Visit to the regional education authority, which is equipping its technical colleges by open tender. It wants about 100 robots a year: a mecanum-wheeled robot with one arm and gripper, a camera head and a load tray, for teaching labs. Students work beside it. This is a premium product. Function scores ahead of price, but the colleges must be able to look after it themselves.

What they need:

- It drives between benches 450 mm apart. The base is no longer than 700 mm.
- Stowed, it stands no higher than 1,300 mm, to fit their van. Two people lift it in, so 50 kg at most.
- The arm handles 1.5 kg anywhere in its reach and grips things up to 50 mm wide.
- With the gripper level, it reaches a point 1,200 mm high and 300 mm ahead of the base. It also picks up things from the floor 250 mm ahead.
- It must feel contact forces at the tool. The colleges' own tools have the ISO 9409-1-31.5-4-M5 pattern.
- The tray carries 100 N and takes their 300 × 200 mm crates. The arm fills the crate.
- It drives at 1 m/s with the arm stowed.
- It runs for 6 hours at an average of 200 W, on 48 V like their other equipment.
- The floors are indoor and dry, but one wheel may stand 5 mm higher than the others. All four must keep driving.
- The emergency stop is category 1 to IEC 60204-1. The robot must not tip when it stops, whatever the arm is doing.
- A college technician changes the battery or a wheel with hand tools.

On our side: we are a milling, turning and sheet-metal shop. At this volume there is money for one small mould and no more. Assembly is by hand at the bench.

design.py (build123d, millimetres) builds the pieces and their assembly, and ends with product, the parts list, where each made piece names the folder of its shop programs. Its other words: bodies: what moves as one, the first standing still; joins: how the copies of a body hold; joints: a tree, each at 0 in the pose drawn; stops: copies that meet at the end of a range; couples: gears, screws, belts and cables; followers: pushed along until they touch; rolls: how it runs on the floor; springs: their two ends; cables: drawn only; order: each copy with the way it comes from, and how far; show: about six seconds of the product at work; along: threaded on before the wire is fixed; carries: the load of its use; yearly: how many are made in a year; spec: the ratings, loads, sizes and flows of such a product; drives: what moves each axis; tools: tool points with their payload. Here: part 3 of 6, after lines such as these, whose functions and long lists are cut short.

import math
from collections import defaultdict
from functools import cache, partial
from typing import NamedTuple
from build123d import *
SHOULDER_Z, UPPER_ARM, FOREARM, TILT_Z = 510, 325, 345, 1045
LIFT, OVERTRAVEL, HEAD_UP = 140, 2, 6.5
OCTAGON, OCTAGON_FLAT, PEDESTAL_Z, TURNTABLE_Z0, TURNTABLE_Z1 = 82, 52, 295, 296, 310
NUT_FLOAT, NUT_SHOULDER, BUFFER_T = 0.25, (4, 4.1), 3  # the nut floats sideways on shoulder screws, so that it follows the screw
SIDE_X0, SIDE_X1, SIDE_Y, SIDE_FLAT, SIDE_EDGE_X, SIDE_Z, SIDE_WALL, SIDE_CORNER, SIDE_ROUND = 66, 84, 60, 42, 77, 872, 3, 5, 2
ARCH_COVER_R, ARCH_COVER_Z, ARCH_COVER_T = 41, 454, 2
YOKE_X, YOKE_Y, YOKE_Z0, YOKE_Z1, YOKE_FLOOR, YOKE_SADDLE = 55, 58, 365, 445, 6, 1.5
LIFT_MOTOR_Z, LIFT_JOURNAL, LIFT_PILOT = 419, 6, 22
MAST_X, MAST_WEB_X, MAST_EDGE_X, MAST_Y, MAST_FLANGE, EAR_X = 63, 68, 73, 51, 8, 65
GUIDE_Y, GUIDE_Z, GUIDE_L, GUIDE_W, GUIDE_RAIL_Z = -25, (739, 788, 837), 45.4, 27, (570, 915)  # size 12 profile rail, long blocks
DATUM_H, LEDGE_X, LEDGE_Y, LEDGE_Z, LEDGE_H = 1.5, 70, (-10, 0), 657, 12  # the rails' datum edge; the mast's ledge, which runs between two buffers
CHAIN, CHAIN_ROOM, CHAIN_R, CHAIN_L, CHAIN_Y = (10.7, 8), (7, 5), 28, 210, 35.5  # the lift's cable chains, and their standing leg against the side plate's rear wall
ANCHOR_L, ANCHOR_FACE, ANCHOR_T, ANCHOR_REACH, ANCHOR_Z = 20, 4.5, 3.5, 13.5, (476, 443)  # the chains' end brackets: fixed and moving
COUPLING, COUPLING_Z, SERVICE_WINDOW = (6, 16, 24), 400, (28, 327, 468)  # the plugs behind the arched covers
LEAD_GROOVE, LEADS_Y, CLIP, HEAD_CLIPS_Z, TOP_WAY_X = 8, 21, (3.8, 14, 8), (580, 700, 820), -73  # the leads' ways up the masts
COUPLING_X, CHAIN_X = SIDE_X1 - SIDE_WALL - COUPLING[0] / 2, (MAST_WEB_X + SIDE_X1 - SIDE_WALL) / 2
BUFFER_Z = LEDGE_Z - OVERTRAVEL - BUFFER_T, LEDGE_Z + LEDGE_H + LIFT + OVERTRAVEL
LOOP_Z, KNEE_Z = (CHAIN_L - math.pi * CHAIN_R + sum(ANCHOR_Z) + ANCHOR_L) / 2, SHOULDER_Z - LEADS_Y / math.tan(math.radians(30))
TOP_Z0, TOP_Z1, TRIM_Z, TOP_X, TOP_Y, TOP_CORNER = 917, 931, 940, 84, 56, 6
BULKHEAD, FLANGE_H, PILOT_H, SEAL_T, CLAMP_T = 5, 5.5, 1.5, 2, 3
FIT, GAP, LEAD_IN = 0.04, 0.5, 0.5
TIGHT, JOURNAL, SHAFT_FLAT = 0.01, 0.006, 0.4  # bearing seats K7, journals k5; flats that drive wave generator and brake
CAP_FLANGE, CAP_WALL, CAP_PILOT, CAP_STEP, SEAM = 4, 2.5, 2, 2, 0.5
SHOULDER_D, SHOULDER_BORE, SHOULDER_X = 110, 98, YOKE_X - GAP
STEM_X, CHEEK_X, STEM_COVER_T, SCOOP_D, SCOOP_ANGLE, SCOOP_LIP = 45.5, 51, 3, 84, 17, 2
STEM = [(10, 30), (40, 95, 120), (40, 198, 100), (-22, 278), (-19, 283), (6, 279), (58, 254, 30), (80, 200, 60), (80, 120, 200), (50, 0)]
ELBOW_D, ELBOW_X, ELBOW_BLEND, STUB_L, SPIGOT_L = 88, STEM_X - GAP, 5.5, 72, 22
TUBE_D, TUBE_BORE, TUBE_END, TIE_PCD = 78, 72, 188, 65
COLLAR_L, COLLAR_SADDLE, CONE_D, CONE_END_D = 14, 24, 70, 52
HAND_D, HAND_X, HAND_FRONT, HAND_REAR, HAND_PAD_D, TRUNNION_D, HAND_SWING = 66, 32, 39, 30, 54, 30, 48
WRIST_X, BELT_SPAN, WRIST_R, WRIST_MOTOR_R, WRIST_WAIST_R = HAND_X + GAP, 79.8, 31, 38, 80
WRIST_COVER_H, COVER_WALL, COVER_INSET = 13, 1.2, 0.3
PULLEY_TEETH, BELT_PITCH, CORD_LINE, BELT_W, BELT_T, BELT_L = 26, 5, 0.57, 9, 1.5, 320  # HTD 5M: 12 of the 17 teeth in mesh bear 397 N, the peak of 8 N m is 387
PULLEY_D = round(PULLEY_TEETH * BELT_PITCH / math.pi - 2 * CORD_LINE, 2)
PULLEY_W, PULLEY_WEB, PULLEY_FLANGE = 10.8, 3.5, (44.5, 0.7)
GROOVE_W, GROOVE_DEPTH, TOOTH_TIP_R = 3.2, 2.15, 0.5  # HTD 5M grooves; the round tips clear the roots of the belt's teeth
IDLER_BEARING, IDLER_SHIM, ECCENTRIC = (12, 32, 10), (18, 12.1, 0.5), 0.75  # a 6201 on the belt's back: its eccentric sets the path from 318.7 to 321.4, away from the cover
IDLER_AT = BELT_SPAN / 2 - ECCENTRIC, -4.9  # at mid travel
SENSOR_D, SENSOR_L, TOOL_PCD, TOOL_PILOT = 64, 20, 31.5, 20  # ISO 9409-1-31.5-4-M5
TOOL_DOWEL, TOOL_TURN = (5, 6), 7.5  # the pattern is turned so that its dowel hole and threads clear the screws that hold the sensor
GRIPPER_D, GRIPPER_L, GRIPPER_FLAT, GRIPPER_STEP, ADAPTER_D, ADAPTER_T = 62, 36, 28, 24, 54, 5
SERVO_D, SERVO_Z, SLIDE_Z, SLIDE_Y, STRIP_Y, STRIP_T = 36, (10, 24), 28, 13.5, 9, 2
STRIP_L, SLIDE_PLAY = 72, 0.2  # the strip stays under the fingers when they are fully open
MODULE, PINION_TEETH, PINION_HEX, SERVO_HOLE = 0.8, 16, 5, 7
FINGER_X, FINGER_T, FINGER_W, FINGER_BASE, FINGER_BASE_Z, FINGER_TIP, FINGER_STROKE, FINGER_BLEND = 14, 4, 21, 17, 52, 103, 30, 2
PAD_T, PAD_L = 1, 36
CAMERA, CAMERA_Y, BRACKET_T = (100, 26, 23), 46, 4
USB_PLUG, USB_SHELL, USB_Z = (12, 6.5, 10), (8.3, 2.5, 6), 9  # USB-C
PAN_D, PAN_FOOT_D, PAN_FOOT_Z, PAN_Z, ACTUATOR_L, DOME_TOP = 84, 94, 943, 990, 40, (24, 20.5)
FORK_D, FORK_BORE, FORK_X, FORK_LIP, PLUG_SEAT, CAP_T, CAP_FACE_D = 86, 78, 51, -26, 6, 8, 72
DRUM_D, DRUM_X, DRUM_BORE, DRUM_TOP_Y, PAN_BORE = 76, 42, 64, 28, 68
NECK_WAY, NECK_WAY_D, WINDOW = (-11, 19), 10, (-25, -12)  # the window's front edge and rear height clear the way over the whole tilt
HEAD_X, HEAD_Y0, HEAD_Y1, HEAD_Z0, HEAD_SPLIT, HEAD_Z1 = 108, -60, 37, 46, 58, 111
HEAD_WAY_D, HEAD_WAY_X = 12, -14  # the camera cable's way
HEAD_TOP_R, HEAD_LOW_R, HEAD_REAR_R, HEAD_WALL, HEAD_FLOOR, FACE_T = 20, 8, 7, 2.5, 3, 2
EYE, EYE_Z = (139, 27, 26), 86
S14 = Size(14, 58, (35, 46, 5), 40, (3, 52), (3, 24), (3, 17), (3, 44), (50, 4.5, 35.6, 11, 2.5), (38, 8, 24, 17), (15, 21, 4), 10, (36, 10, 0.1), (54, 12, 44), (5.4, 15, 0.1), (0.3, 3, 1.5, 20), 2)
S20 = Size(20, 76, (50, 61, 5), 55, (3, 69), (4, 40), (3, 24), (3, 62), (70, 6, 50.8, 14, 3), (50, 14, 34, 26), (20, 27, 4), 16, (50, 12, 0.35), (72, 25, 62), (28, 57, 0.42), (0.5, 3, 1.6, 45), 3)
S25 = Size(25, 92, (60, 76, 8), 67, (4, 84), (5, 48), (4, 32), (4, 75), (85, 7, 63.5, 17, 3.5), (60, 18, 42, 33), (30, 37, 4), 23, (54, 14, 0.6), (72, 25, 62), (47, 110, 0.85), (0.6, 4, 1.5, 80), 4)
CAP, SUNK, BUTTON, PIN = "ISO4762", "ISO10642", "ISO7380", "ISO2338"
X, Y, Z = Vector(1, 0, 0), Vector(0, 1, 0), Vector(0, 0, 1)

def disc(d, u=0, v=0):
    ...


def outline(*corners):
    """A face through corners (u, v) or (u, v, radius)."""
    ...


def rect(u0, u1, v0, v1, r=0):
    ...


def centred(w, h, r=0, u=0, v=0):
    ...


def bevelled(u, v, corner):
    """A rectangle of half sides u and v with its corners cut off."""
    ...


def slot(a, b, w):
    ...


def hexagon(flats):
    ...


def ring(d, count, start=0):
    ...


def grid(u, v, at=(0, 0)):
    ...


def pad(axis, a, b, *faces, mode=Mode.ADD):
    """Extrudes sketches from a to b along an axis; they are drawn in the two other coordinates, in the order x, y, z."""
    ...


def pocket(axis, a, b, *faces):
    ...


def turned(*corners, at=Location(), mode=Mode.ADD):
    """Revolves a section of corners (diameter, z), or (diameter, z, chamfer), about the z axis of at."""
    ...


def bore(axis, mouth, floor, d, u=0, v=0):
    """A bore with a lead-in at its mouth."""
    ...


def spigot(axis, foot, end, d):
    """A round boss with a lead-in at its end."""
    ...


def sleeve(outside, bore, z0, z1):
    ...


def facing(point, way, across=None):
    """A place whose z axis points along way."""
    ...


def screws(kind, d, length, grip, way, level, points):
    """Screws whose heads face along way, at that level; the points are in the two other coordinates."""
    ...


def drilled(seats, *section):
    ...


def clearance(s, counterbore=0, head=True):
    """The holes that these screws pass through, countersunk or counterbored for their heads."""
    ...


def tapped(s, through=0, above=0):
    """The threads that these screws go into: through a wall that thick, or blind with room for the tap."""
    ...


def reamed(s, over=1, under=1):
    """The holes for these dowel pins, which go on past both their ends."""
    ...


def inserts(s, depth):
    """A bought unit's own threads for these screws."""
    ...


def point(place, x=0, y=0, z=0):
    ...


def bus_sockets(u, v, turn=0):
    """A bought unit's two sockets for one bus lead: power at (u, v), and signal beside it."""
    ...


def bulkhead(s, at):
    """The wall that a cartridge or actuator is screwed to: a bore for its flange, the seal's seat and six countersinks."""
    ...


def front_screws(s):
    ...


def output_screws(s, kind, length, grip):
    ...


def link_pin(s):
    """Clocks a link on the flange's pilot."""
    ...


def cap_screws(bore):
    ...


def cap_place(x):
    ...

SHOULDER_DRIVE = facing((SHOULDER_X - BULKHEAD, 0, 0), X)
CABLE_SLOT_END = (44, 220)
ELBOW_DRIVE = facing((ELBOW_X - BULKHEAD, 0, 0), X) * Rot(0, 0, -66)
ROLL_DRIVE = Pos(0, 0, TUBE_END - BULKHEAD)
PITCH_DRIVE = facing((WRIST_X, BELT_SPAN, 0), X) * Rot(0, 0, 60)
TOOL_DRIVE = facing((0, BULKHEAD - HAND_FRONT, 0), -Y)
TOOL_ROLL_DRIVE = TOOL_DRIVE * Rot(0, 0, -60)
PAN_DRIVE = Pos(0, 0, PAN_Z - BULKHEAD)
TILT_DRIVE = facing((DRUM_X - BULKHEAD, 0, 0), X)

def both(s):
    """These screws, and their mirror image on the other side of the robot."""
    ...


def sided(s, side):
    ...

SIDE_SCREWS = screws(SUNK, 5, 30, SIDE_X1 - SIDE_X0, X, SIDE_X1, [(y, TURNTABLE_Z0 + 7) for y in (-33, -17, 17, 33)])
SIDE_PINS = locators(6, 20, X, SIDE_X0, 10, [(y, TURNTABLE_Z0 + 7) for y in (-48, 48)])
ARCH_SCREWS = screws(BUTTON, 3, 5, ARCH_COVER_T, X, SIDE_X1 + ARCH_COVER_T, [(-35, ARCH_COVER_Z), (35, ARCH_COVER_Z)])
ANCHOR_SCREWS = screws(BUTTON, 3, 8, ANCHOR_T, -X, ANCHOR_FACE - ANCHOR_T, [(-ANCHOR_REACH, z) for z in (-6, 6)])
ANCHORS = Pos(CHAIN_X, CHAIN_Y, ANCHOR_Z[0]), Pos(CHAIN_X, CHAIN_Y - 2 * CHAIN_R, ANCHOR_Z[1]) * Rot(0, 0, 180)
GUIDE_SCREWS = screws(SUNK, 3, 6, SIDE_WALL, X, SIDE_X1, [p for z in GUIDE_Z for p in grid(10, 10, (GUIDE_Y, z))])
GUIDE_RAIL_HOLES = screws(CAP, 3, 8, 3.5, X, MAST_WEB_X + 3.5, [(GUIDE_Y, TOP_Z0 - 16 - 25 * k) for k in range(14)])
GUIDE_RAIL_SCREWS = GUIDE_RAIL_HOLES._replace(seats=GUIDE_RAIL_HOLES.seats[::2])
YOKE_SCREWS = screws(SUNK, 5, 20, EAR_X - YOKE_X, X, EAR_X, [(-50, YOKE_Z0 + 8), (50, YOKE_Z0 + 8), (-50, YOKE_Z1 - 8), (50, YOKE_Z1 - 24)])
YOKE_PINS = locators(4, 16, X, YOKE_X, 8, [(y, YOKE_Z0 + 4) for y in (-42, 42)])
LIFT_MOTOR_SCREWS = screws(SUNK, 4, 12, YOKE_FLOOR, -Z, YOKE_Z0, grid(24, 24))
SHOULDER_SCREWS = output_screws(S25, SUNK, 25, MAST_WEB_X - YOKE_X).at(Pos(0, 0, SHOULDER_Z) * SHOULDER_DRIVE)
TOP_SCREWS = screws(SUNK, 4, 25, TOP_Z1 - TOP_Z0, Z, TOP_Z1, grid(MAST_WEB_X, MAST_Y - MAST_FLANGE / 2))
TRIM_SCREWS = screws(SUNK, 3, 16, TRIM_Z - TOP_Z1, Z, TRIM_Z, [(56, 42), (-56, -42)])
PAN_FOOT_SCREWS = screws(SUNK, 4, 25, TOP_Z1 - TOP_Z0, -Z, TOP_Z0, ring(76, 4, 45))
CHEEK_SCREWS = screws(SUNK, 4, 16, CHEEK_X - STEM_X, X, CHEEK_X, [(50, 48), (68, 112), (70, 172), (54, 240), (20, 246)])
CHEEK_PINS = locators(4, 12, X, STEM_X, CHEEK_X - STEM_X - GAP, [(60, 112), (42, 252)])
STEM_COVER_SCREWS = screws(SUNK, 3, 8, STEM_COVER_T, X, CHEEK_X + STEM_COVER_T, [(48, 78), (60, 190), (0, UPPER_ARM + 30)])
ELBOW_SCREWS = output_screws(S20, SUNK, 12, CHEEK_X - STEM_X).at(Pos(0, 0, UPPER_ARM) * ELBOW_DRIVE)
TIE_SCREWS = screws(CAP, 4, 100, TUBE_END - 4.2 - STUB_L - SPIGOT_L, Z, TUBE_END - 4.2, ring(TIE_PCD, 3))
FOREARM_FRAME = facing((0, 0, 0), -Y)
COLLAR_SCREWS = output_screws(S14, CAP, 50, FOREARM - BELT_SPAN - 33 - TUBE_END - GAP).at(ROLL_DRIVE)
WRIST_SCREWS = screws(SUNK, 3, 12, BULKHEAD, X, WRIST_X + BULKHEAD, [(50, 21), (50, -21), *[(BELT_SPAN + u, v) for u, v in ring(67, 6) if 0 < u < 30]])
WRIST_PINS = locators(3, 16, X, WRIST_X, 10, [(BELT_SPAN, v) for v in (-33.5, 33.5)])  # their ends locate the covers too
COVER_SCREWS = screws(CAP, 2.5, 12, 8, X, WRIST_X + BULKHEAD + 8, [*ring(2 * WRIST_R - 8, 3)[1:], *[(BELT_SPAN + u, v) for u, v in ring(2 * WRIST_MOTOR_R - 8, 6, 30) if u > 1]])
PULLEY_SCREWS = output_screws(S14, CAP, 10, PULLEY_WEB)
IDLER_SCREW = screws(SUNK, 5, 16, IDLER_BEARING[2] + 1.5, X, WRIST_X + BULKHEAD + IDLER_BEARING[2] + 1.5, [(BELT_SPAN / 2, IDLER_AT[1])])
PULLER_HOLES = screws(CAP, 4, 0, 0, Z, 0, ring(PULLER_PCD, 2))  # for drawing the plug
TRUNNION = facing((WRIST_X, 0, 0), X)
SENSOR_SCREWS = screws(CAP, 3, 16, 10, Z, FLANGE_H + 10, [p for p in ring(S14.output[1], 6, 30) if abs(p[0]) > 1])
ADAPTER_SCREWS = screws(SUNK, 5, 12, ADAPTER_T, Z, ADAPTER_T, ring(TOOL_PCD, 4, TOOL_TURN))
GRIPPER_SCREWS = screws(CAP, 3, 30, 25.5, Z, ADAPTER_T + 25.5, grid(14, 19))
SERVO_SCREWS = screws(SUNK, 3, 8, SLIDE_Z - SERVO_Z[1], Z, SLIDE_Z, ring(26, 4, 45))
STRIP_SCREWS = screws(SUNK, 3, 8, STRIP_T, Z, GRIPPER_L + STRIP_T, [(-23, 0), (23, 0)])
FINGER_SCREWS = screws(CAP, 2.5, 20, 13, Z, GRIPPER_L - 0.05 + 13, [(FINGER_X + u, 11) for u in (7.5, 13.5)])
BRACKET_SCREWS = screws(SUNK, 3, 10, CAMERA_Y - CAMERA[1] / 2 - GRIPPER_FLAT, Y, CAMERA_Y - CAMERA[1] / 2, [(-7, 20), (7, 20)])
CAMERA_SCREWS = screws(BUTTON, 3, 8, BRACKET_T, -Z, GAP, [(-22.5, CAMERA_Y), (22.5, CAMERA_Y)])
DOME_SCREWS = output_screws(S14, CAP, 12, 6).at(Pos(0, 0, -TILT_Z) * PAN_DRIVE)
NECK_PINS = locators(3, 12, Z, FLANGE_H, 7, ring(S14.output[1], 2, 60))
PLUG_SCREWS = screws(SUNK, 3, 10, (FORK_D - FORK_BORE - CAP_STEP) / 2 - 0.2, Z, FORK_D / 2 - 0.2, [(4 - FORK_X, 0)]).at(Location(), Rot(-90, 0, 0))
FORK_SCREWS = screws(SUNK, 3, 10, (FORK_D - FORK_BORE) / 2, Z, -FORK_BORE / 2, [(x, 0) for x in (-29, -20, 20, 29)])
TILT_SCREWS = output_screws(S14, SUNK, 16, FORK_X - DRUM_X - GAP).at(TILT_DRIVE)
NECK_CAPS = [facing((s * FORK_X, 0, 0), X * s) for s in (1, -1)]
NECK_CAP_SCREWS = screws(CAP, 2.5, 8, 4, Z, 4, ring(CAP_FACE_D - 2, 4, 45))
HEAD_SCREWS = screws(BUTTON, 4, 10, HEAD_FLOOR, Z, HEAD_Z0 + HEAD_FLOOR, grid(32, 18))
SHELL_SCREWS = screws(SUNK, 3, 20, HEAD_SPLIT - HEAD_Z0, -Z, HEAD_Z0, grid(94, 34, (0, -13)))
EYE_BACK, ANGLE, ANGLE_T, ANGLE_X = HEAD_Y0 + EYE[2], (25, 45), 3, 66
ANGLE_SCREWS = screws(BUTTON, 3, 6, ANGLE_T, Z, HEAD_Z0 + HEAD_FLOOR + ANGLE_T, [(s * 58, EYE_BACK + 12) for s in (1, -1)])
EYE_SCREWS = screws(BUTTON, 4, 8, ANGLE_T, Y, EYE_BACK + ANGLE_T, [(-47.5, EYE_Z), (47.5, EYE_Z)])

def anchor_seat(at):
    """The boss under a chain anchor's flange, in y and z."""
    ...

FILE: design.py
@cache
def make_side_plate(side):
    x = lambda v: side * v
    half = [(SIDE_X0, SIDE_Y), (SIDE_EDGE_X, SIDE_Y), (SIDE_X1, SIDE_FLAT)]
    foot, floor, (window, low, high) = TURNTABLE_Z1 + 5, SIDE_X1 - SIDE_WALL, SERVICE_WINDOW
    with BuildPart() as p:
        pad(Z, TURNTABLE_Z0, SIDE_Z, outline(*[(x(u), v) for u, v in half], *[(x(u), -v) for u, v in half[::-1]]))
        pad(X, x(SIDE_X0), x(SIDE_X1), rect(-SIDE_Y, SIDE_Y, 0, SIDE_Z, SIDE_CORNER), mode=Mode.INTERSECT)
        pad(Y, -SIDE_Y, SIDE_Y, outline((0, 0), (x(SIDE_X1), 0), (x(SIDE_X1), SIDE_Z, SIDE_ROUND), (0, SIDE_Z)), mode=Mode.INTERSECT)
        pocket(X, x(SIDE_X0), x(MAST_EDGE_X + GAP), rect(-MAST_Y - 2, MAST_Y + 2, foot, SIDE_Z + 20, 9))
        pocket(X, x(SIDE_X0), x(floor), rect(GUIDE_Y - GUIDE_W / 2, SIDE_FLAT - 2, foot, SIDE_Z + 20, 9))  # its front wall is the guide blocks' datum edge
        pad(X, x(LEDGE_X), x(floor), *[rect(*LEDGE_Y, z, z + LEDGE_H, 1) for z in (BUFFER_Z[0] - LEDGE_H, BUFFER_Z[1] + BUFFER_T)])  # the buffers' ledges
        pad(X, x(CHAIN_X + ANCHOR_FACE), x(floor), anchor_seat(ANCHORS[0]))
        pocket(X, x(SIDE_X0), x(floor), rect(-7, 7, TURNTABLE_Z0, foot))  # cable way
        pocket(X, x(SIDE_X0), x(SIDE_X1), rect(-window, window, low, high, window))  # service window
        clearance(sided(SIDE_SCREWS, side))
        reamed(sided(SIDE_PINS, side))
        clearance(sided(GUIDE_SCREWS, side))
        tapped(sided(ARCH_SCREWS, side), SIDE_WALL)
        tapped(sided(ANCHOR_SCREWS.at(ANCHORS[0]), side), SIDE_X1 - CHAIN_X - ANCHOR_FACE)
    return p.part


@cache
def make_arch_cover():
    r = ARCH_COVER_R
    with BuildPart() as p:
        pad(X, SIDE_X1, SIDE_X1 + ARCH_COVER_T, outline((-r, TURNTABLE_Z0), (r, TURNTABLE_Z0), (r, ARCH_COVER_Z + r, r), (-r, ARCH_COVER_Z + r, r)))
        clearance(ARCH_SCREWS)
    return p.part


@cache
def make_chain_anchor():
    """Takes the chain's end link, and grips both leads in the jaw at its middle."""
    half = ANCHOR_L / 2
    with BuildPart() as p:
        pad(Z, -half, half, centred(*CHAIN), rect(ANCHOR_FACE - ANCHOR_T, ANCHOR_FACE, -ANCHOR_REACH - 4.5, 0))
        pocket(Z, -half, half, centred(CHAIN_ROOM[0] - 0.8, CHAIN_ROOM[1] - 1.4))
        for s in (1, -1):
            pocket(Z, s * half / 2, s * half, centred(*CHAIN_ROOM))
        clearance(ANCHOR_SCREWS)
    return p.part


@cache
def make_guide_rail():
    with BuildPart() as p:
        pad(Z, *GUIDE_RAIL_Z, rect(0, 8, -6, 6))
        pocket(Z, *GUIDE_RAIL_Z, *[disc(2, 5.5, s * 6) for s in (1, -1)])
        clearance(GUIDE_RAIL_HOLES.at(Pos(-MAST_WEB_X, -GUIDE_Y)), 4.5)
    return p.part


GUIDE_THREADS = screws(SUNK, 3, 0, 0, X, 13, grid(10, 10))


@cache
def make_guide_block():
    with BuildPart() as p:
        pad(Z, -GUIDE_L / 2, GUIDE_L / 2, rect(3, 13, -GUIDE_W / 2, GUIDE_W / 2))
        pocket(Z, -GUIDE_L, GUIDE_L, rect(0, 8.05, -6.05, 6.05))
        pad(Z, -GUIDE_L / 2, GUIDE_L / 2, *[disc(1.9, 5.5, s * 6) for s in (1, -1)])
        inserts(GUIDE_THREADS, 3.8)
    return p.part


@cache
def make_yoke():
    z0, z1, y, r = YOKE_Z0, YOKE_Z1, YOKE_Y, 8.5
    with BuildPart() as p:
        pad(X, -YOKE_X, YOKE_X, outline((-y, z0), (y, z0), (y, z1 - 20), (22, z1), (-y, z1, 3)))  # the slope clears the upper arm
        pocket(X, -YOKE_X, YOKE_X, outline((3 - y, z0 + 20, r), (-39, z0 + YOKE_FLOOR, r), (39, z0 + YOKE_FLOOR, r), (y - 3, z0 + 20, r), (y - 3, z1 - 38, r), (20, z1 - 3, r), (-39, z1 - 3, r), (3 - y, z1 - 20, r)))
        pocket(X, -YOKE_X, YOKE_X, disc(2 * (SHOULDER_Z - z1 + YOKE_SADDLE), 0, SHOULDER_Z))
        pocket(Z, z0, z0 + YOKE_FLOOR, disc(LIFT_PILOT))
        clearance(LIFT_MOTOR_SCREWS)
        tapped(both(YOKE_SCREWS))
        reamed(both(YOKE_PINS))
    return p.part


@cache
def make_mast(side):
    x, top, knee = lambda v: side * v, SHOULDER_Z + YOKE_Y, (LEADS_Y, KNEE_Z)
    with BuildPart() as p:
        pad(X, x(YOKE_X), x(EAR_X), outline((-YOKE_Y, YOKE_Z0), (YOKE_Y, YOKE_Z0), (YOKE_Y, top, YOKE_Y), (-YOKE_Y, top, YOKE_Y)))
        pad(X, x(MAST_X), x(MAST_WEB_X), rect(-MAST_Y, MAST_Y, YOKE_Z1 + 10, TOP_Z0))
        pad(X, x(MAST_WEB_X), x(MAST_EDGE_X), *[rect(*sorted((s * MAST_Y, s * (MAST_Y - MAST_FLANGE))), YOKE_Z1 + 10, TOP_Z0) for s in (1, -1)])
        pad(X, x(MAST_WEB_X), x(MAST_WEB_X + DATUM_H), rect(MAST_FLANGE - MAST_Y, GUIDE_Y - 6, YOKE_Z1 + 10, TOP_Z0))
        pad(X, x(MAST_WEB_X), x(MAST_EDGE_X), rect(*LEDGE_Y, LEDGE_Z, LEDGE_Z + LEDGE_H, 1))
        pocket(X, x(YOKE_X), x(EAR_X), rect(-40, 40, YOKE_Z0 + 10, YOKE_Z1 - 14, 12))  # cable way
        pad(X, x(EAR_X), x(CHAIN_X - ANCHOR_FACE), anchor_seat(ANCHORS[1]))
        pocket(X, x(EAR_X), x(MAST_WEB_X), rect(LEDGE_Y[1] + 2, MAST_Y - MAST_FLANGE, top - 8, SIDE_Z - 8, 11))
        if side > 0:
            pocket(X, EAR_X - 1, MAST_WEB_X, slot((LEADS_Y, YOKE_Z1 + 8), knee, LEAD_GROOVE), slot(knee, (0, SHOULDER_Z), LEAD_GROOVE))  # under the chain, between two screws
            bore(X, YOKE_X, MAST_WEB_X, S25.pilot, 0, SHOULDER_Z)
            clearance(SHOULDER_SCREWS)
            reamed(link_pin(S25).at(Pos(0, 0, SHOULDER_Z) * SHOULDER_DRIVE), 11)
        else:
            pocket(X, -EAR_X, -MAST_WEB_X, slot((LEADS_Y, YOKE_Z1), (LEADS_Y, top), LEAD_GROOVE))  # under the chain
            bore(X, -YOKE_X, -YOKE_X - 7, 32 + TIGHT, 0, SHOULDER_Z)  # the idler's sliding seat, H7
            pocket(X, -YOKE_X, -MAST_WEB_X, disc(28, 0, SHOULDER_Z))
        clearance(sided(YOKE_SCREWS, side))
        reamed(sided(YOKE_PINS, side), 2)
        tapped(sided(ANCHOR_SCREWS.at(ANCHORS[1]), side))
        tapped(sided(GUIDE_RAIL_SCREWS, side), MAST_WEB_X - MAST_X)  # the web is too thin for blind threads
        tapped(TOP_SCREWS)
    return p.part


@cache
def make_top_plate():
    with BuildPart() as p:
        pad(Z, TOP_Z0, TOP_Z1, bevelled(TOP_X, TOP_Y, TOP_CORNER))
        pocket(Z, TOP_Z0 + 3, TOP_Z1, rect(-79, 79, -20, 20, 7), *[rect(-20, 20, *sorted((s * 23, s * 52)), 7) for s in (1, -1)])
        pocket(Z, TOP_Z0, TOP_Z1, disc(10, TOP_WAY_X, 0))
        clearance(TOP_SCREWS)
        clearance(PAN_FOOT_SCREWS)
        tapped(TRIM_SCREWS)
    return p.part


@cache
def make_top_trim():
    with BuildPart() as p:
        pad(Z, TOP_Z1, TRIM_Z, bevelled(TOP_X, TOP_Y, TOP_CORNER))
        fillet(p.edges().group_by(Axis.Z)[-1], 3)
        turned((0, TRIM_Z), (PAN_FOOT_D, TRIM_Z), (PAN_FOOT_D, PAN_FOOT_Z, 2), (0, PAN_FOOT_Z))
        bore(Z, TOP_Z1, PAN_FOOT_Z, PAN_D + 0.6)
        clearance(TRIM_SCREWS)
    return p.part


# Upper arm: about the shoulder axis

@cache
def make_upper_arm():
    x, r, lean = SHOULDER_X, 5.5, Pos(0, 0, UPPER_ARM) * Rot(-SCOOP_ANGLE, 0, 0)
    windows = [outline((31, 60, r), (60, 60, r), (71, 106, r), (44, 106, r)), outline((44, 118, r), (75, 118, r), (76, 166, r), (44, 166, r)), outline((43, 178, r), (76, 178, r), (62, 230, r), (27, 230, r))]
    with BuildPart() as p:
        pad(X, -STEM_X, STEM_X, outline(*STEM))
        pad(X, CAP_FLANGE - x, x - CAP_FLANGE, disc(SHOULDER_D))
        pad(X, x - CAP_FLANGE, x, disc(SHOULDER_D - 2 * SEAM))  # the step answers the cap's seam
        fillet(p.edges().filter_by(Axis.X).filter_by(lambda e: abs(e.length - 2 * STEM_X) < 0.01 and 5 < e.center().Z < SHOULDER_D / 2), 12)
        pocket(X, -x, x, disc(ELBOW_D + 4, 0, UPPER_ARM), *windows)  # windows
        extrude(slot((0, 0), (0, -SCOOP_D), SCOOP_D).moved(lean), -150, mode=Mode.SUBTRACT)
        brow = Plane((0, *STEM[3]), z_dir=X.cross(Vector(0, *STEM[3]) - Vector(0, *STEM[2][:2])))
        fillet(p.edges(Select.LAST).filter_by(lambda e: abs(brow.to_local_coords(e @ 0.5).Z) < 0.01 and abs((e @ 0.5).X) < SCOOP_D / 2 + 0.01), SCOOP_LIP)
        bore(X, CAP_FLANGE - x, x - 15, SHOULDER_BORE)
        pocket(X, -x, x - BULKHEAD, disc(S25.case))
        pocket(X, -x, 8 - STEM_X, slot((24, 32), (42, 68), 8), slot((52, 95), (52, 190), 8))  # cable way
        bulkhead(S25, SHOULDER_DRIVE)
        tapped(both(CHEEK_SCREWS))
        reamed(both(CHEEK_PINS))
        tapped(cap_screws(SHOULDER_BORE).at(cap_place(x)))
    return p.part


@cache
def make_cheek(side):
    x0, x1 = side * STEM_X, side * CHEEK_X
    with BuildPart() as p:
        pad(X, x0, x1, outline(*STEM[:3], (-34, 292), (0, UPPER_ARM), (ELBOW_D / 2, UPPER_ARM), *STEM[-3:]))
        pad(X, x0, x1, disc(ELBOW_D, 0, UPPER_ARM))
        pocket(X, x0, x1, disc(SHOULDER_D + 1))
        if side > 0:
            pocket(X, x0, x1, disc(S20.pilot, 0, UPPER_ARM), slot((0, UPPER_ARM), CABLE_SLOT_END, 7))  # cable way
            clearance(ELBOW_SCREWS)
            reamed(link_pin(S20).at(Pos(0, 0, UPPER_ARM) * ELBOW_DRIVE), 3)
        else:
            bore(X, x0, x0 - 4, 27 + TIGHT, 0, UPPER_ARM)  # the idler's sliding seat, H7
            pocket(X, x0, x1, disc(25, 0, UPPER_ARM))
        clearance(sided(CHEEK_SCREWS, side))
        reamed(sided(CHEEK_PINS, side))
        tapped(sided(STEM_COVER_SCREWS, side), CHEEK_X - STEM_X)
    return p.part


@cache
def make_stem_cover(side):
    x0, x1 = side * CHEEK_X, side * (CHEEK_X + STEM_COVER_T)
    with BuildPart() as p:
        pad(X, x0, x1, outline(*STEM[:3], (12, 232, 20), (-26, UPPER_ARM - 26), (0, UPPER_ARM), (ELBOW_D / 2 - 7, UPPER_ARM), *STEM[-3:]))
        pad(X, x0, x1, disc(ELBOW_D - 14, 0, UPPER_ARM))
        pocket(X, x0, x1, disc(SHOULDER_D + 1))
        clearance(sided(STEM_COVER_SCREWS, side))
    return p.part


# Forearm: the housing about the elbow axis; tube and collar along z from it

@cache
def make_elbow_housing():
    with BuildPart() as p:
        pad(X, -ELBOW_X - 10, ELBOW_X + 10, disc(ELBOW_D))
        pad(Y, -STUB_L, 0, disc(TUBE_D))
        fillet(p.edges().filter_by(GeomType.BSPLINE), ELBOW_BLEND)
        pad(X, CAP_FLANGE - ELBOW_X, ELBOW_X, centred(2 * STUB_L, 2 * STUB_L), mode=Mode.INTERSECT)
        spigot(Y, -STUB_L, -STUB_L - SPIGOT_L, TUBE_BORE - FIT)
        bore(X, CAP_FLANGE - ELBOW_X, ELBOW_X - BULKHEAD, S20.case)
        pocket(Y, -STUB_L - SPIGOT_L, 0, disc(56), disc(22, -17.5, -12))  # cable way
        bulkhead(S20, ELBOW_DRIVE)
        tapped(TIE_SCREWS.at(FOREARM_FRAME))
        tapped(cap_screws(S20.case).at(cap_place(ELBOW_X)))
    return p.part


@cache
def make_forearm_tube():
    seat = TUBE_END - BULKHEAD
    with BuildPart() as p:
        turned((TUBE_BORE, STUB_L, 0.5), (TUBE_D, STUB_L, 0.5), (TUBE_D, TUBE_END), (0, TUBE_END), (0, seat), (S14.case, seat), (S14.case, seat - 5, 0.4), (TUBE_BORE, seat - 5))
        bulkhead(S14, ROLL_DRIVE)
        clearance(TIE_SCREWS, 5)
    return p.part


@cache
def make_collar():
    z0, z1 = TUBE_END + GAP, FOREARM - BELT_SPAN - COLLAR_SADDLE
    with BuildPart() as p:
        turned((S14.pilot, z0, 0.3), (TUBE_D + 1, z0, 0.8), (TUBE_D - 2, z0 + COLLAR_L, 1), (CONE_D, z0 + COLLAR_L), (CONE_END_D, z1), (S14.pilot, z1))
        pocket(X, -CONE_D, CONE_D, disc(2 * WRIST_MOTOR_R, 0, FOREARM - BELT_SPAN))
        drilled([Pos(*at, z0) for at in ring(46, 6)], (0, 0), (12, 0), (12, 16), (2, 19), (0, 19))
        pocket(Z, z0, z1, *[disc(4.5, *point(seat)[:2]) for seat in COLLAR_SCREWS.seats])
        reamed(link_pin(S14).at(ROLL_DRIVE))
    return p.part


# Wrist: about the pitch axis

def wrist_outline(inset=0):
    """Two circles joined by a waist."""
    a, b, r = WRIST_R + WRIST_WAIST_R, WRIST_MOTOR_R + WRIST_WAIST_R, WRIST_WAIST_R + inset
    u = (a * a - b * b + BELT_SPAN ** 2) / (2 * BELT_SPAN)
    centre, motor, edges = Vector(u, math.sqrt(a * a - u * u)), Vector(BELT_SPAN, 0), []
    p, q = centre * (1 - r / a), motor + (centre - motor) * (1 - r / b)
    low = lambda v: Vector(v.X, -v.Y)
    for arc in ((p, centre - Y * r, q), (q, motor + X * (WRIST_MOTOR_R - inset), low(q)), (low(q), low(centre - Y * r), low(p)), (low(p), X * (inset - WRIST_R), p)):
        edges.append(Edge.make_three_point_arc(*arc))
    return Face(Wire(edges))


@cache
def make_wrist_body():
    long_screws = COLLAR_SCREWS.at(Pos(0, FOREARM, 0) * FOREARM_FRAME)
    with BuildPart() as p:
        pad(X, -WRIST_X, WRIST_X, wrist_outline())
        pocket(X, -WRIST_X, WRIST_X, disc(2 * HAND_SWING))
        bore(X, WRIST_X, -WRIST_X, S14.case, BELT_SPAN, 0)
        pocket(Y, 0, long_screws.seats[0].position.Y, disc(32))  # way for the driver
        pocket(Y, BELT_SPAN, 2 * BELT_SPAN, disc(14))
        clearance(long_screws)
        tapped(both(WRIST_SCREWS))
        reamed(both(WRIST_PINS))
    return p.part


@cache
def make_wrist_cheek(side):
    x0, x1 = side * WRIST_X, side * (WRIST_X + BULKHEAD)
    with BuildPart() as p:
        pad(X, x0, x1, wrist_outline())
        bore(X, x0, x0 + side * 4, 37 - TIGHT)
        pocket(X, x0, x1, disc(35))
        if side > 0:
            bulkhead(S14, PITCH_DRIVE)
            tapped(IDLER_SCREW, BULKHEAD)
        else:
            pocket(X, x0, x1, disc(S14.case, BELT_SPAN, 0))
        clearance(sided(WRIST_SCREWS, side))
        reamed(sided(WRIST_PINS, side))
        tapped(sided(COVER_SCREWS, side), BULKHEAD)
    return p.part


@cache
def make_wrist_cover():
    x0, x1 = WRIST_X + BULKHEAD, WRIST_X + BULKHEAD + WRIST_COVER_H
    with BuildPart() as p:
        pad(X, x0, x1, wrist_outline(COVER_INSET))
        fillet(p.edges().group_by(Axis.X)[-1], 3)
        pocket(X, x0, x1 - COVER_WALL, wrist_outline(COVER_INSET + COVER_WALL))
        fillet(p.edges().filter_by_position(Axis.X, x1 - COVER_WALL, x1 - COVER_WALL), 3 - COVER_WALL)
        pad(X, x0, x1 - COVER_WALL / 2 - 0.1, *[disc(7.2, *point(seat)[1:]) for seat in WRIST_PINS.seats + COVER_SCREWS.seats])
        reamed(WRIST_PINS._replace(d=3.2))
        clearance(COVER_SCREWS, WRIST_COVER_H)
    return p.part


def toothed_rim(d, teeth):
    """A pulley's rim, grooved for the belt, with the tips of its teeth rounded."""
    rim = (disc(d) - [slot(a, b, GROOVE_W) for a, b in zip(ring(d - 2 * GROOVE_DEPTH + GROOVE_W, teeth), ring(d + 2, teeth))]).face()
    return Face(rim.outer_wire().offset_2d(-TOOTH_TIP_R).offset_2d(TOOTH_TIP_R))


@cache
def make_pulley(on_hand):
    """The drive's pulley has its flange inside and the hand's outside, so that the belt goes on between them."""
    z0, z1, (flange, t) = FLANGE_H, FLANGE_H + PULLEY_W, PULLEY_FLANGE
    with BuildPart() as p:
        pad(Z, z0, z1, toothed_rim(PULLEY_D, PULLEY_TEETH))
        pad(Z, *((z1 - t, z1) if on_hand else (z0, z0 + t)), disc(flange))
        pocket(Z, z0 + PULLEY_WEB, z1, disc(32))
        bore(Z, z0, z1, S14.pilot)
        clearance(PULLEY_SCREWS)
        reamed(link_pin(S14))
    return p.part


def belt_path(offset):
    """Round both pulleys, this far outside their rims, and over the idler, which bends the lower run inward."""
    r, bend, idler, drive_end = PULLEY_D / 2 + offset, IDLER_BEARING[1] / 2 + BELT_T - offset, Vector(*IDLER_AT), Vector(BELT_SPAN, 0)
    leave = lambda run, turn: run.normalized().rotate(Axis.Z, turn * math.degrees(math.acos((r + bend) / run.length)))
    front, rear = leave(idler, -1), leave(idler - drive_end, 1)
    arcs = [(Y * r, X * -r, front * r), (idler - front * bend, idler + Y * bend, idler - rear * bend), (drive_end + rear * r, drive_end + X * r, drive_end + Y * r)]
    return Face(Wire([edge for arc, following in zip(arcs, arcs[1:] + arcs[:1]) for edge in (Edge.make_three_point_arc(*arc), Edge.make_line(arc[-1], following[0]))]))


@cache
def make_belt():  # without its teeth
    x = WRIST_X + FLANGE_H + (PULLEY_W - BELT_W) / 2
    with BuildPart() as p:
        pad(X, x, x + BELT_W, belt_path(BELT_T))
        pocket(X, x, x + BELT_W, belt_path(0))
    return p.part


IDLER = facing((WRIST_X + BULKHEAD, *IDLER_AT), X)


@cache
def make_eccentric():
    """Its head clamps the idler's inner ring on a shim."""
    top, seat, journal = IDLER_SCREW.grip, IDLER_SHIM[2] + IDLER_BEARING[2], IDLER_BEARING[0] + JOURNAL
    with BuildPart() as p:
        turned((0, 0.2), (journal, 0.2, 0.3), (journal, seat), (IDLER_SHIM[0], seat), (IDLER_SHIM[0], top), (0, top))
        clearance(IDLER_SCREW.at(IDLER.inverse()))
        pocket(Z, seat, top, *[disc(1.5, 0, v) for v in (-7.5, 7.5)])  # for the pin spanner
    return p.part


@cache
def make_hand_housing():
    end = WRIST_X + FLANGE_H
    with BuildPart() as p:
        pad(Y, -HAND_FRONT - 10, HAND_FRONT + 10, disc(HAND_D).rotate(Axis.Z, -90))
        pad(X, -HAND_D, HAND_D, disc(HAND_PAD_D))
        fillet(p.edges().filter_by(GeomType.BSPLINE), ELBOW_BLEND)
        pad(Z, -HAND_D, HAND_D, rect(-HAND_X, HAND_X, -HAND_FRONT, HAND_REAR), mode=Mode.INTERSECT)
        pad(X, -WRIST_X, WRIST_X, disc(TRUNNION_D + 2))
        spigot(X, 0, end, TRUNNION_D + JOURNAL)
        spigot(X, 0, -WRIST_X - BULKHEAD, TRUNNION_D + JOURNAL)
        spigot(X, end, end + PILOT_H, S14.pilot - FIT)
        bore(Y, HAND_REAR, BULKHEAD - HAND_FRONT, S14.case)
        pocket(X, -end, 0, disc(TRUNNION_D - 6))  # cable way
        bulkhead(S14, TOOL_DRIVE)
        tapped(PULLEY_SCREWS.at(TRUNNION), 14)
        reamed(link_pin(S14).at(TRUNNION))
    return p.part


@cache
def make_hand_cap():
    with BuildPart() as p:
        turned((S14.case - 0.3, -3, 0.5), (S14.case - 0.3, 0), (2 * HAND_X, 0), (2 * HAND_X, 2), (50, 10), (16, 14), (0, 14), (0, 12), (16, 12), (49, 8), (55, 4), (55, -3))
        pocket(Z, -3, 3.5, disc(18, *ring(42, 1, 147)[0]))  # cable way
    return p.part


# Tool: along z from the flange

@cache
def make_force_sensor():
    z0, z1 = FLANGE_H, FLANGE_H + SENSOR_L
    with BuildPart() as p:
        turned((S14.tube, z0 + 2), (S14.pilot, z0 + 2), (S14.pilot, z0, 0.3), (SENSOR_D, z0, 0.5), (SENSOR_D, z1, 1.2), (TOOL_PILOT, z1), (TOOL_PILOT, z1 - 3), (S14.tube, z1 - 3))
        clearance(SENSOR_SCREWS, SENSOR_L)
        reamed(link_pin(S14).at(TOOL_DRIVE.inverse() * TOOL_ROLL_DRIVE))
        inserts(ADAPTER_SCREWS.at(Pos(0, 0, z1)), 9)
        pocket(Z, z1 - TOOL_DOWEL[1], z1, disc(TOOL_DOWEL[0], *ring(TOOL_PCD, 1, TOOL_TURN + 45)[0]))
    return p.part


@cache
def make_adapter():
    with BuildPart() as p:
        turned((10, -2.5), (TOOL_PILOT - FIT, -2.5, 0.4), (TOOL_PILOT - FIT, 0), (ADAPTER_D - FIT, 0), (ADAPTER_D - FIT, ADAPTER_T, 0.4), (10, ADAPTER_T))
        clearance(ADAPTER_SCREWS)
        tapped(GRIPPER_SCREWS, ADAPTER_T)
    return p.part


PITCH_R = MODULE * PINION_TEETH / 2


def plug_way():
    """Room for the wrist camera's plug."""
    return centred(USB_PLUG[0] + 1, USB_PLUG[1] + GAP, 3.5, 0, USB_Z)

@cache
def make_usb_plug():
    """Its shell points along z."""
    with BuildPart() as p:
        pad(Z, -USB_PLUG[2], 0, centred(*USB_PLUG[:2], 3))
        pad(Z, 0, USB_SHELL[2], centred(*USB_SHELL[:2], 1.2))
    return p.part


def usb_socket(at):
    add(make_usb_plug().moved(at), mode=Mode.SUBTRACT)


WRIST_USB = facing((0, CAMERA_Y - CAMERA[1] / 2, USB_Z), Y)


@cache
def make_gripper_body():
    with BuildPart() as p:
        turned((ADAPTER_D, GAP), (GRIPPER_D, GAP), (GRIPPER_D, GRIPPER_L, 1), (SERVO_HOLE, GRIPPER_L), (SERVO_HOLE, SERVO_Z[1]), (SERVO_D + 2, SERVO_Z[1]), (SERVO_D + 2, ADAPTER_T), (ADAPTER_D, ADAPTER_T))
        pocket(Z, 0, GRIPPER_L, rect(-GRIPPER_D, GRIPPER_D, GRIPPER_FLAT, GRIPPER_D))
        pocket(Z, SLIDE_Z, GRIPPER_L, centred(2 * GRIPPER_D, 2 * SLIDE_Y), *[centred(2 * GRIPPER_D, 20, 0, 0, s * (GRIPPER_STEP + 10)) for s in (1, -1)])
        pad(Z, SLIDE_Z, GRIPPER_L, *[centred(11, 2 * (PITCH_R - MODULE) - 0.2, 1, *point(seat)[:2]) for seat in STRIP_SCREWS.seats])
        pocket(Y, 0, GRIPPER_D, plug_way())
        clearance(GRIPPER_SCREWS, 6)
        clearance(SERVO_SCREWS)
        tapped(STRIP_SCREWS)
        tapped(BRACKET_SCREWS, 12)
    return p.part


@cache
def make_gripper_servo(shaft):
    with BuildPart() as p:
        if shaft:
            pad(Z, SERVO_Z[1] - 8, SLIDE_Z + GAP, disc(6))
            pad(Z, SLIDE_Z + GAP, GRIPPER_L - GAP, hexagon(PINION_HEX - FIT))
        else:
            pad(Z, *SERVO_Z, disc(SERVO_D))
            pocket(Z, SERVO_Z[1] - 8.1, SERVO_Z[1], disc(6.2))
            pocket(Z, SERVO_Z[0], SERVO_Z[0] + 4, *bus_sockets(1, -13), *bus_sockets(13, 0, 90))
            inserts(SERVO_SCREWS, 5)
    return p.part


PRESSURE_ANGLE, BACKLASH = math.radians(20), 0.06


@cache
def make_pinion():
    base, root, tip = PITCH_R * math.cos(PRESSURE_ANGLE), PITCH_R - 1.25 * MODULE, PITCH_R + MODULE
    involute = lambda r: math.tan(math.acos(min(base / r, 1))) - math.acos(min(base / r, 1))
    half = lambda r: (math.pi * MODULE / 2 - BACKLASH) / (2 * PITCH_R) + involute(PITCH_R) - involute(r)
    radii = [root, *[base + (tip - base) * k / 4 for k in range(5)]]
    flank = [(r, -half(r)) for r in radii] + [(r, half(r)) for r in radii[::-1]]
    with BuildPart() as p:
        pad(Z, SLIDE_Z + GAP, GRIPPER_L - GAP, outline(*[(r * math.cos(a + 2 * math.pi * k / PINION_TEETH), r * math.sin(a + 2 * math.pi * k / PINION_TEETH)) for k in range(PINION_TEETH) for r, a in flank]))
        pocket(Z, SLIDE_Z, GRIPPER_L, hexagon(PINION_HEX))
    return p.part


RACK_GAPS = range(-9, 9)
RACK_HOOK = -math.sqrt((GRIPPER_D / 2) ** 2 - (PITCH_R - MODULE) ** 2) - (FINGER_STROKE - FINGER_X) - GAP


@cache
def make_rack(toothed=True):
    z0, z1, tail, step, lean = SLIDE_Z + 0.05, GRIPPER_L - 0.05, RACK_HOOK - 5, math.pi * MODULE, math.tan(PRESSURE_ANGLE)
    gap = [(s * (step / 4 + BACKLASH / 2 - v * lean), PITCH_R + v) for s, v in ((-1, -2 * MODULE), (1, -2 * MODULE), (1, 1.25 * MODULE), (-1, 1.25 * MODULE))]
    with BuildPart() as p:
        pad(Y, PITCH_R - MODULE, SLIDE_Y - 0.05, outline((tail, z1), (tail, z0 - 9), (RACK_HOOK, z0 - 9), (RACK_HOOK, z0), (FINGER_X + FINGER_BASE, z0), (FINGER_X + FINGER_BASE, z1)))
        for first in (0, 1) if toothed else ():
            pocket(Z, z0, z1, *[outline(*[(u + k * step, v) for u, v in gap]) for k in RACK_GAPS[first::2]])
        tapped(FINGER_SCREWS, z1 - z0)
    return p.part


@cache
def make_slide_strip():
    with BuildPart() as p:
        pad(Z, GRIPPER_L, GRIPPER_L + STRIP_T, centred(STRIP_L, 2 * STRIP_Y - 1, 2))
        clearance(STRIP_SCREWS)
    return p.part


@cache
def make_finger():
    x0, x1, z = FINGER_X, FINGER_X + FINGER_BASE, GRIPPER_L + STRIP_T + SLIDE_PLAY
    with BuildPart() as p:
        pad(Z, z, FINGER_BASE_Z, rect(x0, x1, -SLIDE_Y, SLIDE_Y + 1))
        pad(Z, GRIPPER_L - 0.05, z, rect(x0, x1, STRIP_Y - GAP + SLIDE_PLAY, SLIDE_Y - SLIDE_PLAY))  # the foot runs between strip and body
        pad(X, x0 + PAD_T, x0 + PAD_T + FINGER_T, outline((-FINGER_W / 2, z), (FINGER_W / 2, z), (FINGER_W / 2, FINGER_TIP, 2), (-FINGER_W / 2, FINGER_TIP, 2)))
        fillet(p.edges().filter_by(Axis.Y).filter_by(lambda e: (e.center() - Vector(x0 + PAD_T + FINGER_T, 0, FINGER_BASE_Z)).length < 0.1), FINGER_BLEND)
        clearance(FINGER_SCREWS, 5)
    return p.part


@cache
def make_finger_pad():
    with BuildPart() as p:
        pad(X, FINGER_X, FINGER_X + PAD_T, rect(1 - FINGER_W / 2, FINGER_W / 2 - 1, FINGER_TIP - 1 - PAD_L, FINGER_TIP - 1, 2))
    return p.part


@cache
def make_camera_bracket():
    low = CAMERA_Y - CAMERA[1] / 2
    with BuildPart() as p:
        pad(Z, GAP, SLIDE_Z, outline((-20, GRIPPER_FLAT), (20, GRIPPER_FLAT), (20, low, 3), (-20, low, 3)))
        pad(Z, GAP, GAP + BRACKET_T, outline((-20, GRIPPER_FLAT), (20, GRIPPER_FLAT), (29, low + 6, 4), (29, CAMERA_Y + 7, 4), (-29, CAMERA_Y + 7, 4), (-29, low + 6, 4)))
        pocket(Y, GRIPPER_FLAT, low, plug_way())
        clearance(BRACKET_SCREWS)
        clearance(CAMERA_SCREWS)
    return p.part


@cache
def make_wrist_camera(glass):
    (w, h, depth), z = CAMERA, GAP + BRACKET_T
    lenses = [centred(u, v, r, x, CAMERA_Y) for x, u, v, r in ((-38, 11, 11, 5), (-14, 20, 16, 4), (21, 10, 12, 4), (38, 9, 10, 4))]
    with BuildPart() as p:
        if glass:
            pad(Z, z + depth - 1, z + depth, centred(w - 3, h - 3, h / 2 - 1.5, 0, CAMERA_Y))
            pocket(Z, z, z + depth, *lenses)
        else:
            pad(Z, z, z + depth, centred(w, h, h / 2, 0, CAMERA_Y))
            pocket(Z, z + depth - 1, z + depth, centred(w - 3, h - 3, h / 2 - 1.5, 0, CAMERA_Y))
            pad(Z, z, z + depth, *lenses)
            pocket(Y, CAMERA_Y + h / 2 - 0.6, CAMERA_Y + h, centred(60, 2.5, 1.25, 0, z + 7))
            inserts(CAMERA_SCREWS, 5)
            usb_socket(WRIST_USB)
    return p.part


# Neck and head: above the pan housing, about the tilt axis

@cache
def make_pan_housing():
    seat = PAN_Z - BULKHEAD
    with BuildPart() as p:
        turned((PAN_BORE, TOP_Z1), (PAN_D, TOP_Z1), (PAN_D, PAN_Z, 0.5), (0, PAN_Z), (0, seat), (S14.case, seat), (S14.case, seat - 4, 0.4), (PAN_BORE, seat - 4))
        bulkhead(S14, PAN_DRIVE)
        tapped(PAN_FOOT_SCREWS)
    return p.part


@cache
def make_neck_actuator(output):
    with BuildPart() as p:
        if output:
            sleeve(S14.flange, S14.tube - 2, -5, FLANGE_H)
            sleeve(S14.tube - FIT, S14.tube - 2, -ACTUATOR_L, FLANGE_H)
            inserts(output_screws(S14, CAP, 0, 0), 9)
            reamed(NECK_PINS)
        else:
            turned((S14.flange + 0.2, 0), (S14.case - FIT, 0, 0.5), (S14.case - FIT, -ACTUATOR_L, 2), (S14.tube + 0.2, -ACTUATOR_L), (S14.tube + 0.2, -5.1), (S14.flange + 0.2, -5.1))
            inserts(front_screws(S14), 8)
            pocket(Z, -ACTUATOR_L, 4 - ACTUATOR_L, *bus_sockets(-18, 0, 90), *bus_sockets(18, 0, -90))
    return p.part


@cache
def make_neck_dome():
    z, r = PAN_Z + GAP - TILT_Z, PAN_D / 2
    with BuildPart() as p:
        with BuildSketch(Plane.XZ):
            add(outline((S14.pilot / 2, z), (r, z), (r, z + 15, 11), (DOME_TOP[0], z + DOME_TOP[1]), (S14.pilot / 2, z + DOME_TOP[1])))
        revolve(axis=Axis.Z)
        pocket(X, -r, r, disc(FORK_D))
        pocket(Z, z + 3, 0, slot((0, 0), NECK_WAY, 7), disc(NECK_WAY_D, *NECK_WAY))  # cable way
        clearance(DOME_SCREWS, 14)
        reamed(NECK_PINS.at(Pos(0, 0, -TILT_Z) * PAN_DRIVE), 10)
        tapped(FORK_SCREWS, above=1)
    return p.part


@cache
def make_neck_fork():
    inside = DRUM_X + GAP
    with BuildPart() as p:
        turned((FORK_BORE, PLUG_SEAT - FORK_X), (FORK_BORE + CAP_STEP, PLUG_SEAT - FORK_X), (FORK_BORE + CAP_STEP, -FORK_X, 0.4), (FORK_D, -FORK_X), (FORK_D, FORK_X),
               (S14.tube, FORK_X), (S14.tube, inside), (FORK_BORE, inside), at=facing((0, 0, 0), X))
        pocket(Z, FORK_LIP, FORK_D, centred(2 * inside, 2 * FORK_D))
        pocket(Z, -FORK_D, 0, disc(NECK_WAY_D, *NECK_WAY))  # cable way
        clearance(TILT_SCREWS.at(Rot(-HEAD_UP, 0, 0)))
        reamed(NECK_PINS.at(Rot(-HEAD_UP, 0, 0) * TILT_DRIVE), 2)
        clearance(PLUG_SCREWS._replace(grip=4), 0.3)
        clearance(FORK_SCREWS._replace(grip=6), 1)
        tapped(NECK_CAP_SCREWS.at(NECK_CAPS[0]))
    return p.part


@cache
def make_fork_plug():
    t, rim, seat = FORK_X - DRUM_X - GAP, FORK_BORE + CAP_STEP - FIT, 27 + TIGHT  # the idler's sliding seat, H7
    with BuildPart() as p:
        turned((seat, 0, 0.3), (FORK_BORE - 1, 0), (FORK_BORE - 1, t - PLUG_SEAT), (rim, t - PLUG_SEAT, 0.4), (rim, t),
               (S14.tube, t), (S14.tube, 4.5), (25, 4.5), (25, 4), (seat, 4))
        tapped(PULLER_HOLES.at(Pos(0, 0, t) * Rot(0, 0, 135)), t)
        tapped(PLUG_SCREWS.at(cap_place(DRUM_X + GAP).inverse()))
        tapped(NECK_CAP_SCREWS.at(Pos(0, 0, t)))
    return p.part


@cache
def make_neck_cap():
    with BuildPart() as p:
        turned((FORK_D - 6, 0), (FORK_D, 0), (FORK_D, 3), (CAP_FACE_D, CAP_T), (0, CAP_T), (0, -3.5), (S14.tube - 0.3, -3.5, 0.5), (S14.tube - 0.3, CAP_T - 2), (CAP_FACE_D - 1, CAP_T - 2), (FORK_D - 6, 2.5))
        pad(Z, 0, CAP_T - 2, *[disc(7.5, *point(seat)[:2]) for seat in NECK_CAP_SCREWS.seats])
        clearance(NECK_CAP_SCREWS, CAP_T)
    return p.part


@cache
def make_tilt_drum():
    r = DRUM_D / 2
    lean = math.acos(r / math.hypot(DRUM_TOP_Y, HEAD_Z0))
    touch = math.atan2(HEAD_Z0, DRUM_TOP_Y) - lean
    u, v = r * math.cos(touch), r * math.sin(touch)
    with BuildPart() as p:
        with BuildSketch(Plane.YZ):
            with BuildLine():
                Polyline((u, v), (DRUM_TOP_Y, HEAD_Z0), (-DRUM_TOP_Y, HEAD_Z0), (-u, v))
                ThreePointArc((-u, v), (0, -r), (u, v))
            make_face()
        extrude(amount=DRUM_X, both=True)
        pocket(X, -DRUM_X, CAP_FLANGE - DRUM_X, disc(DRUM_D + GAP), rect(-DRUM_D, DRUM_D, -DRUM_D, 30))
        pocket(X, -DRUM_X, DRUM_X - BULKHEAD, disc(S14.case))
        bore(X, CAP_FLANGE - DRUM_X, DRUM_X - BULKHEAD - 4, DRUM_BORE)
        pocket(Z, -r, WINDOW[1], rect(NECK_WAY[0] - 8, NECK_WAY[0] + 8, WINDOW[0], DRUM_D, 5.5))  # cable ways
        pocket(Z, 0, HEAD_Z0, disc(HEAD_WAY_D, HEAD_WAY_X, 0))
        bulkhead(S14, TILT_DRIVE)
        tapped(HEAD_SCREWS)
        tapped(cap_screws(DRUM_BORE).at(cap_place(DRUM_X)))
    return p.part


def head_section(inset=0):
    x, low, top = HEAD_X - inset, HEAD_Z0 + inset, HEAD_Z1 - inset
    return outline((-x, low, HEAD_LOW_R - inset), (x, low, HEAD_LOW_R - inset), (x, top, HEAD_TOP_R - inset), (-x, top, HEAD_TOP_R - inset))


def head_body(inset, z0, z1):
    """The head's outer form, or the room inside it, between two heights."""
    with BuildPart(mode=Mode.PRIVATE) as p:
        pad(Y, HEAD_Y0, HEAD_Y1 - inset, head_section(inset))
        fillet(p.edges().group_by(Axis.Y)[-1], HEAD_REAR_R - inset)
        pad(Z, z0, z1, centred(4 * HEAD_X, 4 * HEAD_X), mode=Mode.INTERSECT)
    return p.part


@cache
def make_head_base():
    form = head_body(0, HEAD_Z0, HEAD_SPLIT)
    with BuildPart() as p:
        add(form)
        pocket(Z, HEAD_Z0 + HEAD_FLOOR, HEAD_SPLIT, rect(-87, 87, HEAD_Y0 + 4, HEAD_Y1 - 7, 9))
        pocket(Z, HEAD_Z0, HEAD_SPLIT, disc(HEAD_WAY_D, HEAD_WAY_X, 0))
        clearance(HEAD_SCREWS)
        clearance(SHELL_SCREWS)
        tapped(ANGLE_SCREWS, HEAD_FLOOR)
    return p.part


INSERT_L = 8


@cache
def make_head_shell():
    form, room = head_body(0, HEAD_SPLIT, HEAD_Z1), head_body(HEAD_WALL, HEAD_SPLIT, HEAD_Z1)
    bosses = [point(seat)[:2] for seat in SHELL_SCREWS.seats]
    with BuildPart() as p:
        add(form)
        add(room, mode=Mode.SUBTRACT)
        pad(Z, HEAD_SPLIT, HEAD_SPLIT + 12, *[rect(*sorted((x - math.copysign(5, x), math.copysign(HEAD_X - 1, x))), y - 5, y + 5) for x, y in bosses])
        pocket(Z, HEAD_SPLIT, HEAD_SPLIT + 10, *[disc(4, *at) for at in bosses])
        pocket(Y, HEAD_Y0, HEAD_Y0 + FACE_T, head_section(1))
    return p.part


@cache
def make_insert():
    with BuildPart() as p:
        sleeve(4, 3, -INSERT_L, 0)
    return p.part


@cache
def make_head_face():
    x, top, r = HEAD_X - 1.4, HEAD_Z1 - 1.4, HEAD_TOP_R - 1.4
    with BuildPart() as p:
        pad(Y, HEAD_Y0, HEAD_Y0 + FACE_T, outline((-x, HEAD_SPLIT), (x, HEAD_SPLIT), (x, top, r), (-x, top, r)))
        pocket(Y, HEAD_Y0, HEAD_Y0 + FACE_T, centred(EYE[0] + 2 * GAP, EYE[1] + 2 * GAP, EYE[1] / 2 + GAP, 0, EYE_Z))
    return p.part


@cache
def make_camera_angle():
    y, z, t = EYE_BACK, HEAD_Z0 + HEAD_FLOOR, ANGLE_T
    with BuildPart() as p:
        pad(X, -ANGLE_X, ANGLE_X, outline((y, z), (y + ANGLE[0], z), (y + ANGLE[0], z + t), (y + t, z + t), (y + t, z + ANGLE[1]), (y, z + ANGLE[1])))
        pocket(Y, y, y + t, disc(USB_PLUG[0] + 2, HEAD_WAY_X, EYE_Z - 2))
        pocket(Z, z, z + t, *[disc(9, *point(seat)[:2]) for seat in HEAD_SCREWS.seats if seat.position.Y < 0])
        clearance(ANGLE_SCREWS)
        clearance(EYE_SCREWS)
    return p.part


HEAD_USB = facing((HEAD_WAY_X, EYE_BACK, EYE_Z - 2), -Y)


@cache
def make_head_camera(glass):
    w, h, _ = EYE
    window = centred(w - 3.6, h - 3.6, h / 2 - 1.8, 0, EYE_Z)
    with BuildPart() as p:
        if glass:
            pad(Y, HEAD_Y0, HEAD_Y0 + 1, window)
        else:
            pad(Y, HEAD_Y0, EYE_BACK, centred(w, h, h / 2, 0, EYE_Z))
            pocket(Y, HEAD_Y0, HEAD_Y0 + 1, window)
            inserts(EYE_SCREWS, 6)
            usb_socket(HEAD_USB)
    return p.part


# The pieces: how each is drawn, and what it is made of or bought as

ALU, SHEET_ALU, STEEL = "aluminium 6061-T6", "aluminium 5052-H32", "alloy steel 42CrMo4"
SILVER, BLACK, BLACK_PLASTIC = "satin aluminium", "#141416 paint", "#18181a plastic"
BLACK_ANODISED, SILVER_POWDER = "#141416 anodised", SILVER
pieces, makers, places, bodies = {}, {}, defaultdict(list), defaultdict(list, base=[])
joins, joints, couples, drives, groups, stops, followers, springs = ([] for _ in range(8))


def made(name, maker, *sizes, material=ALU, finish=SILVER):
    pieces[name] = {"folder": name.lower().replace(" ", "_"), "material": material, "finish": finish}
    makers[name] = maker, sizes
    return name


def bought(name, sold_as, maker, *sizes, **facts):
    pieces[name] = {"bought": sold_as, **facts}
    makers[name] = maker, sizes
    return name


def shape(name):
    maker, sizes = makers[name]
    return maker(*sizes)


def copy_of(name, body, at):
    places[name].append(at)
    bodies[body].append(f"{name}-{len(places[name])}")
    return bodies[body][-1]
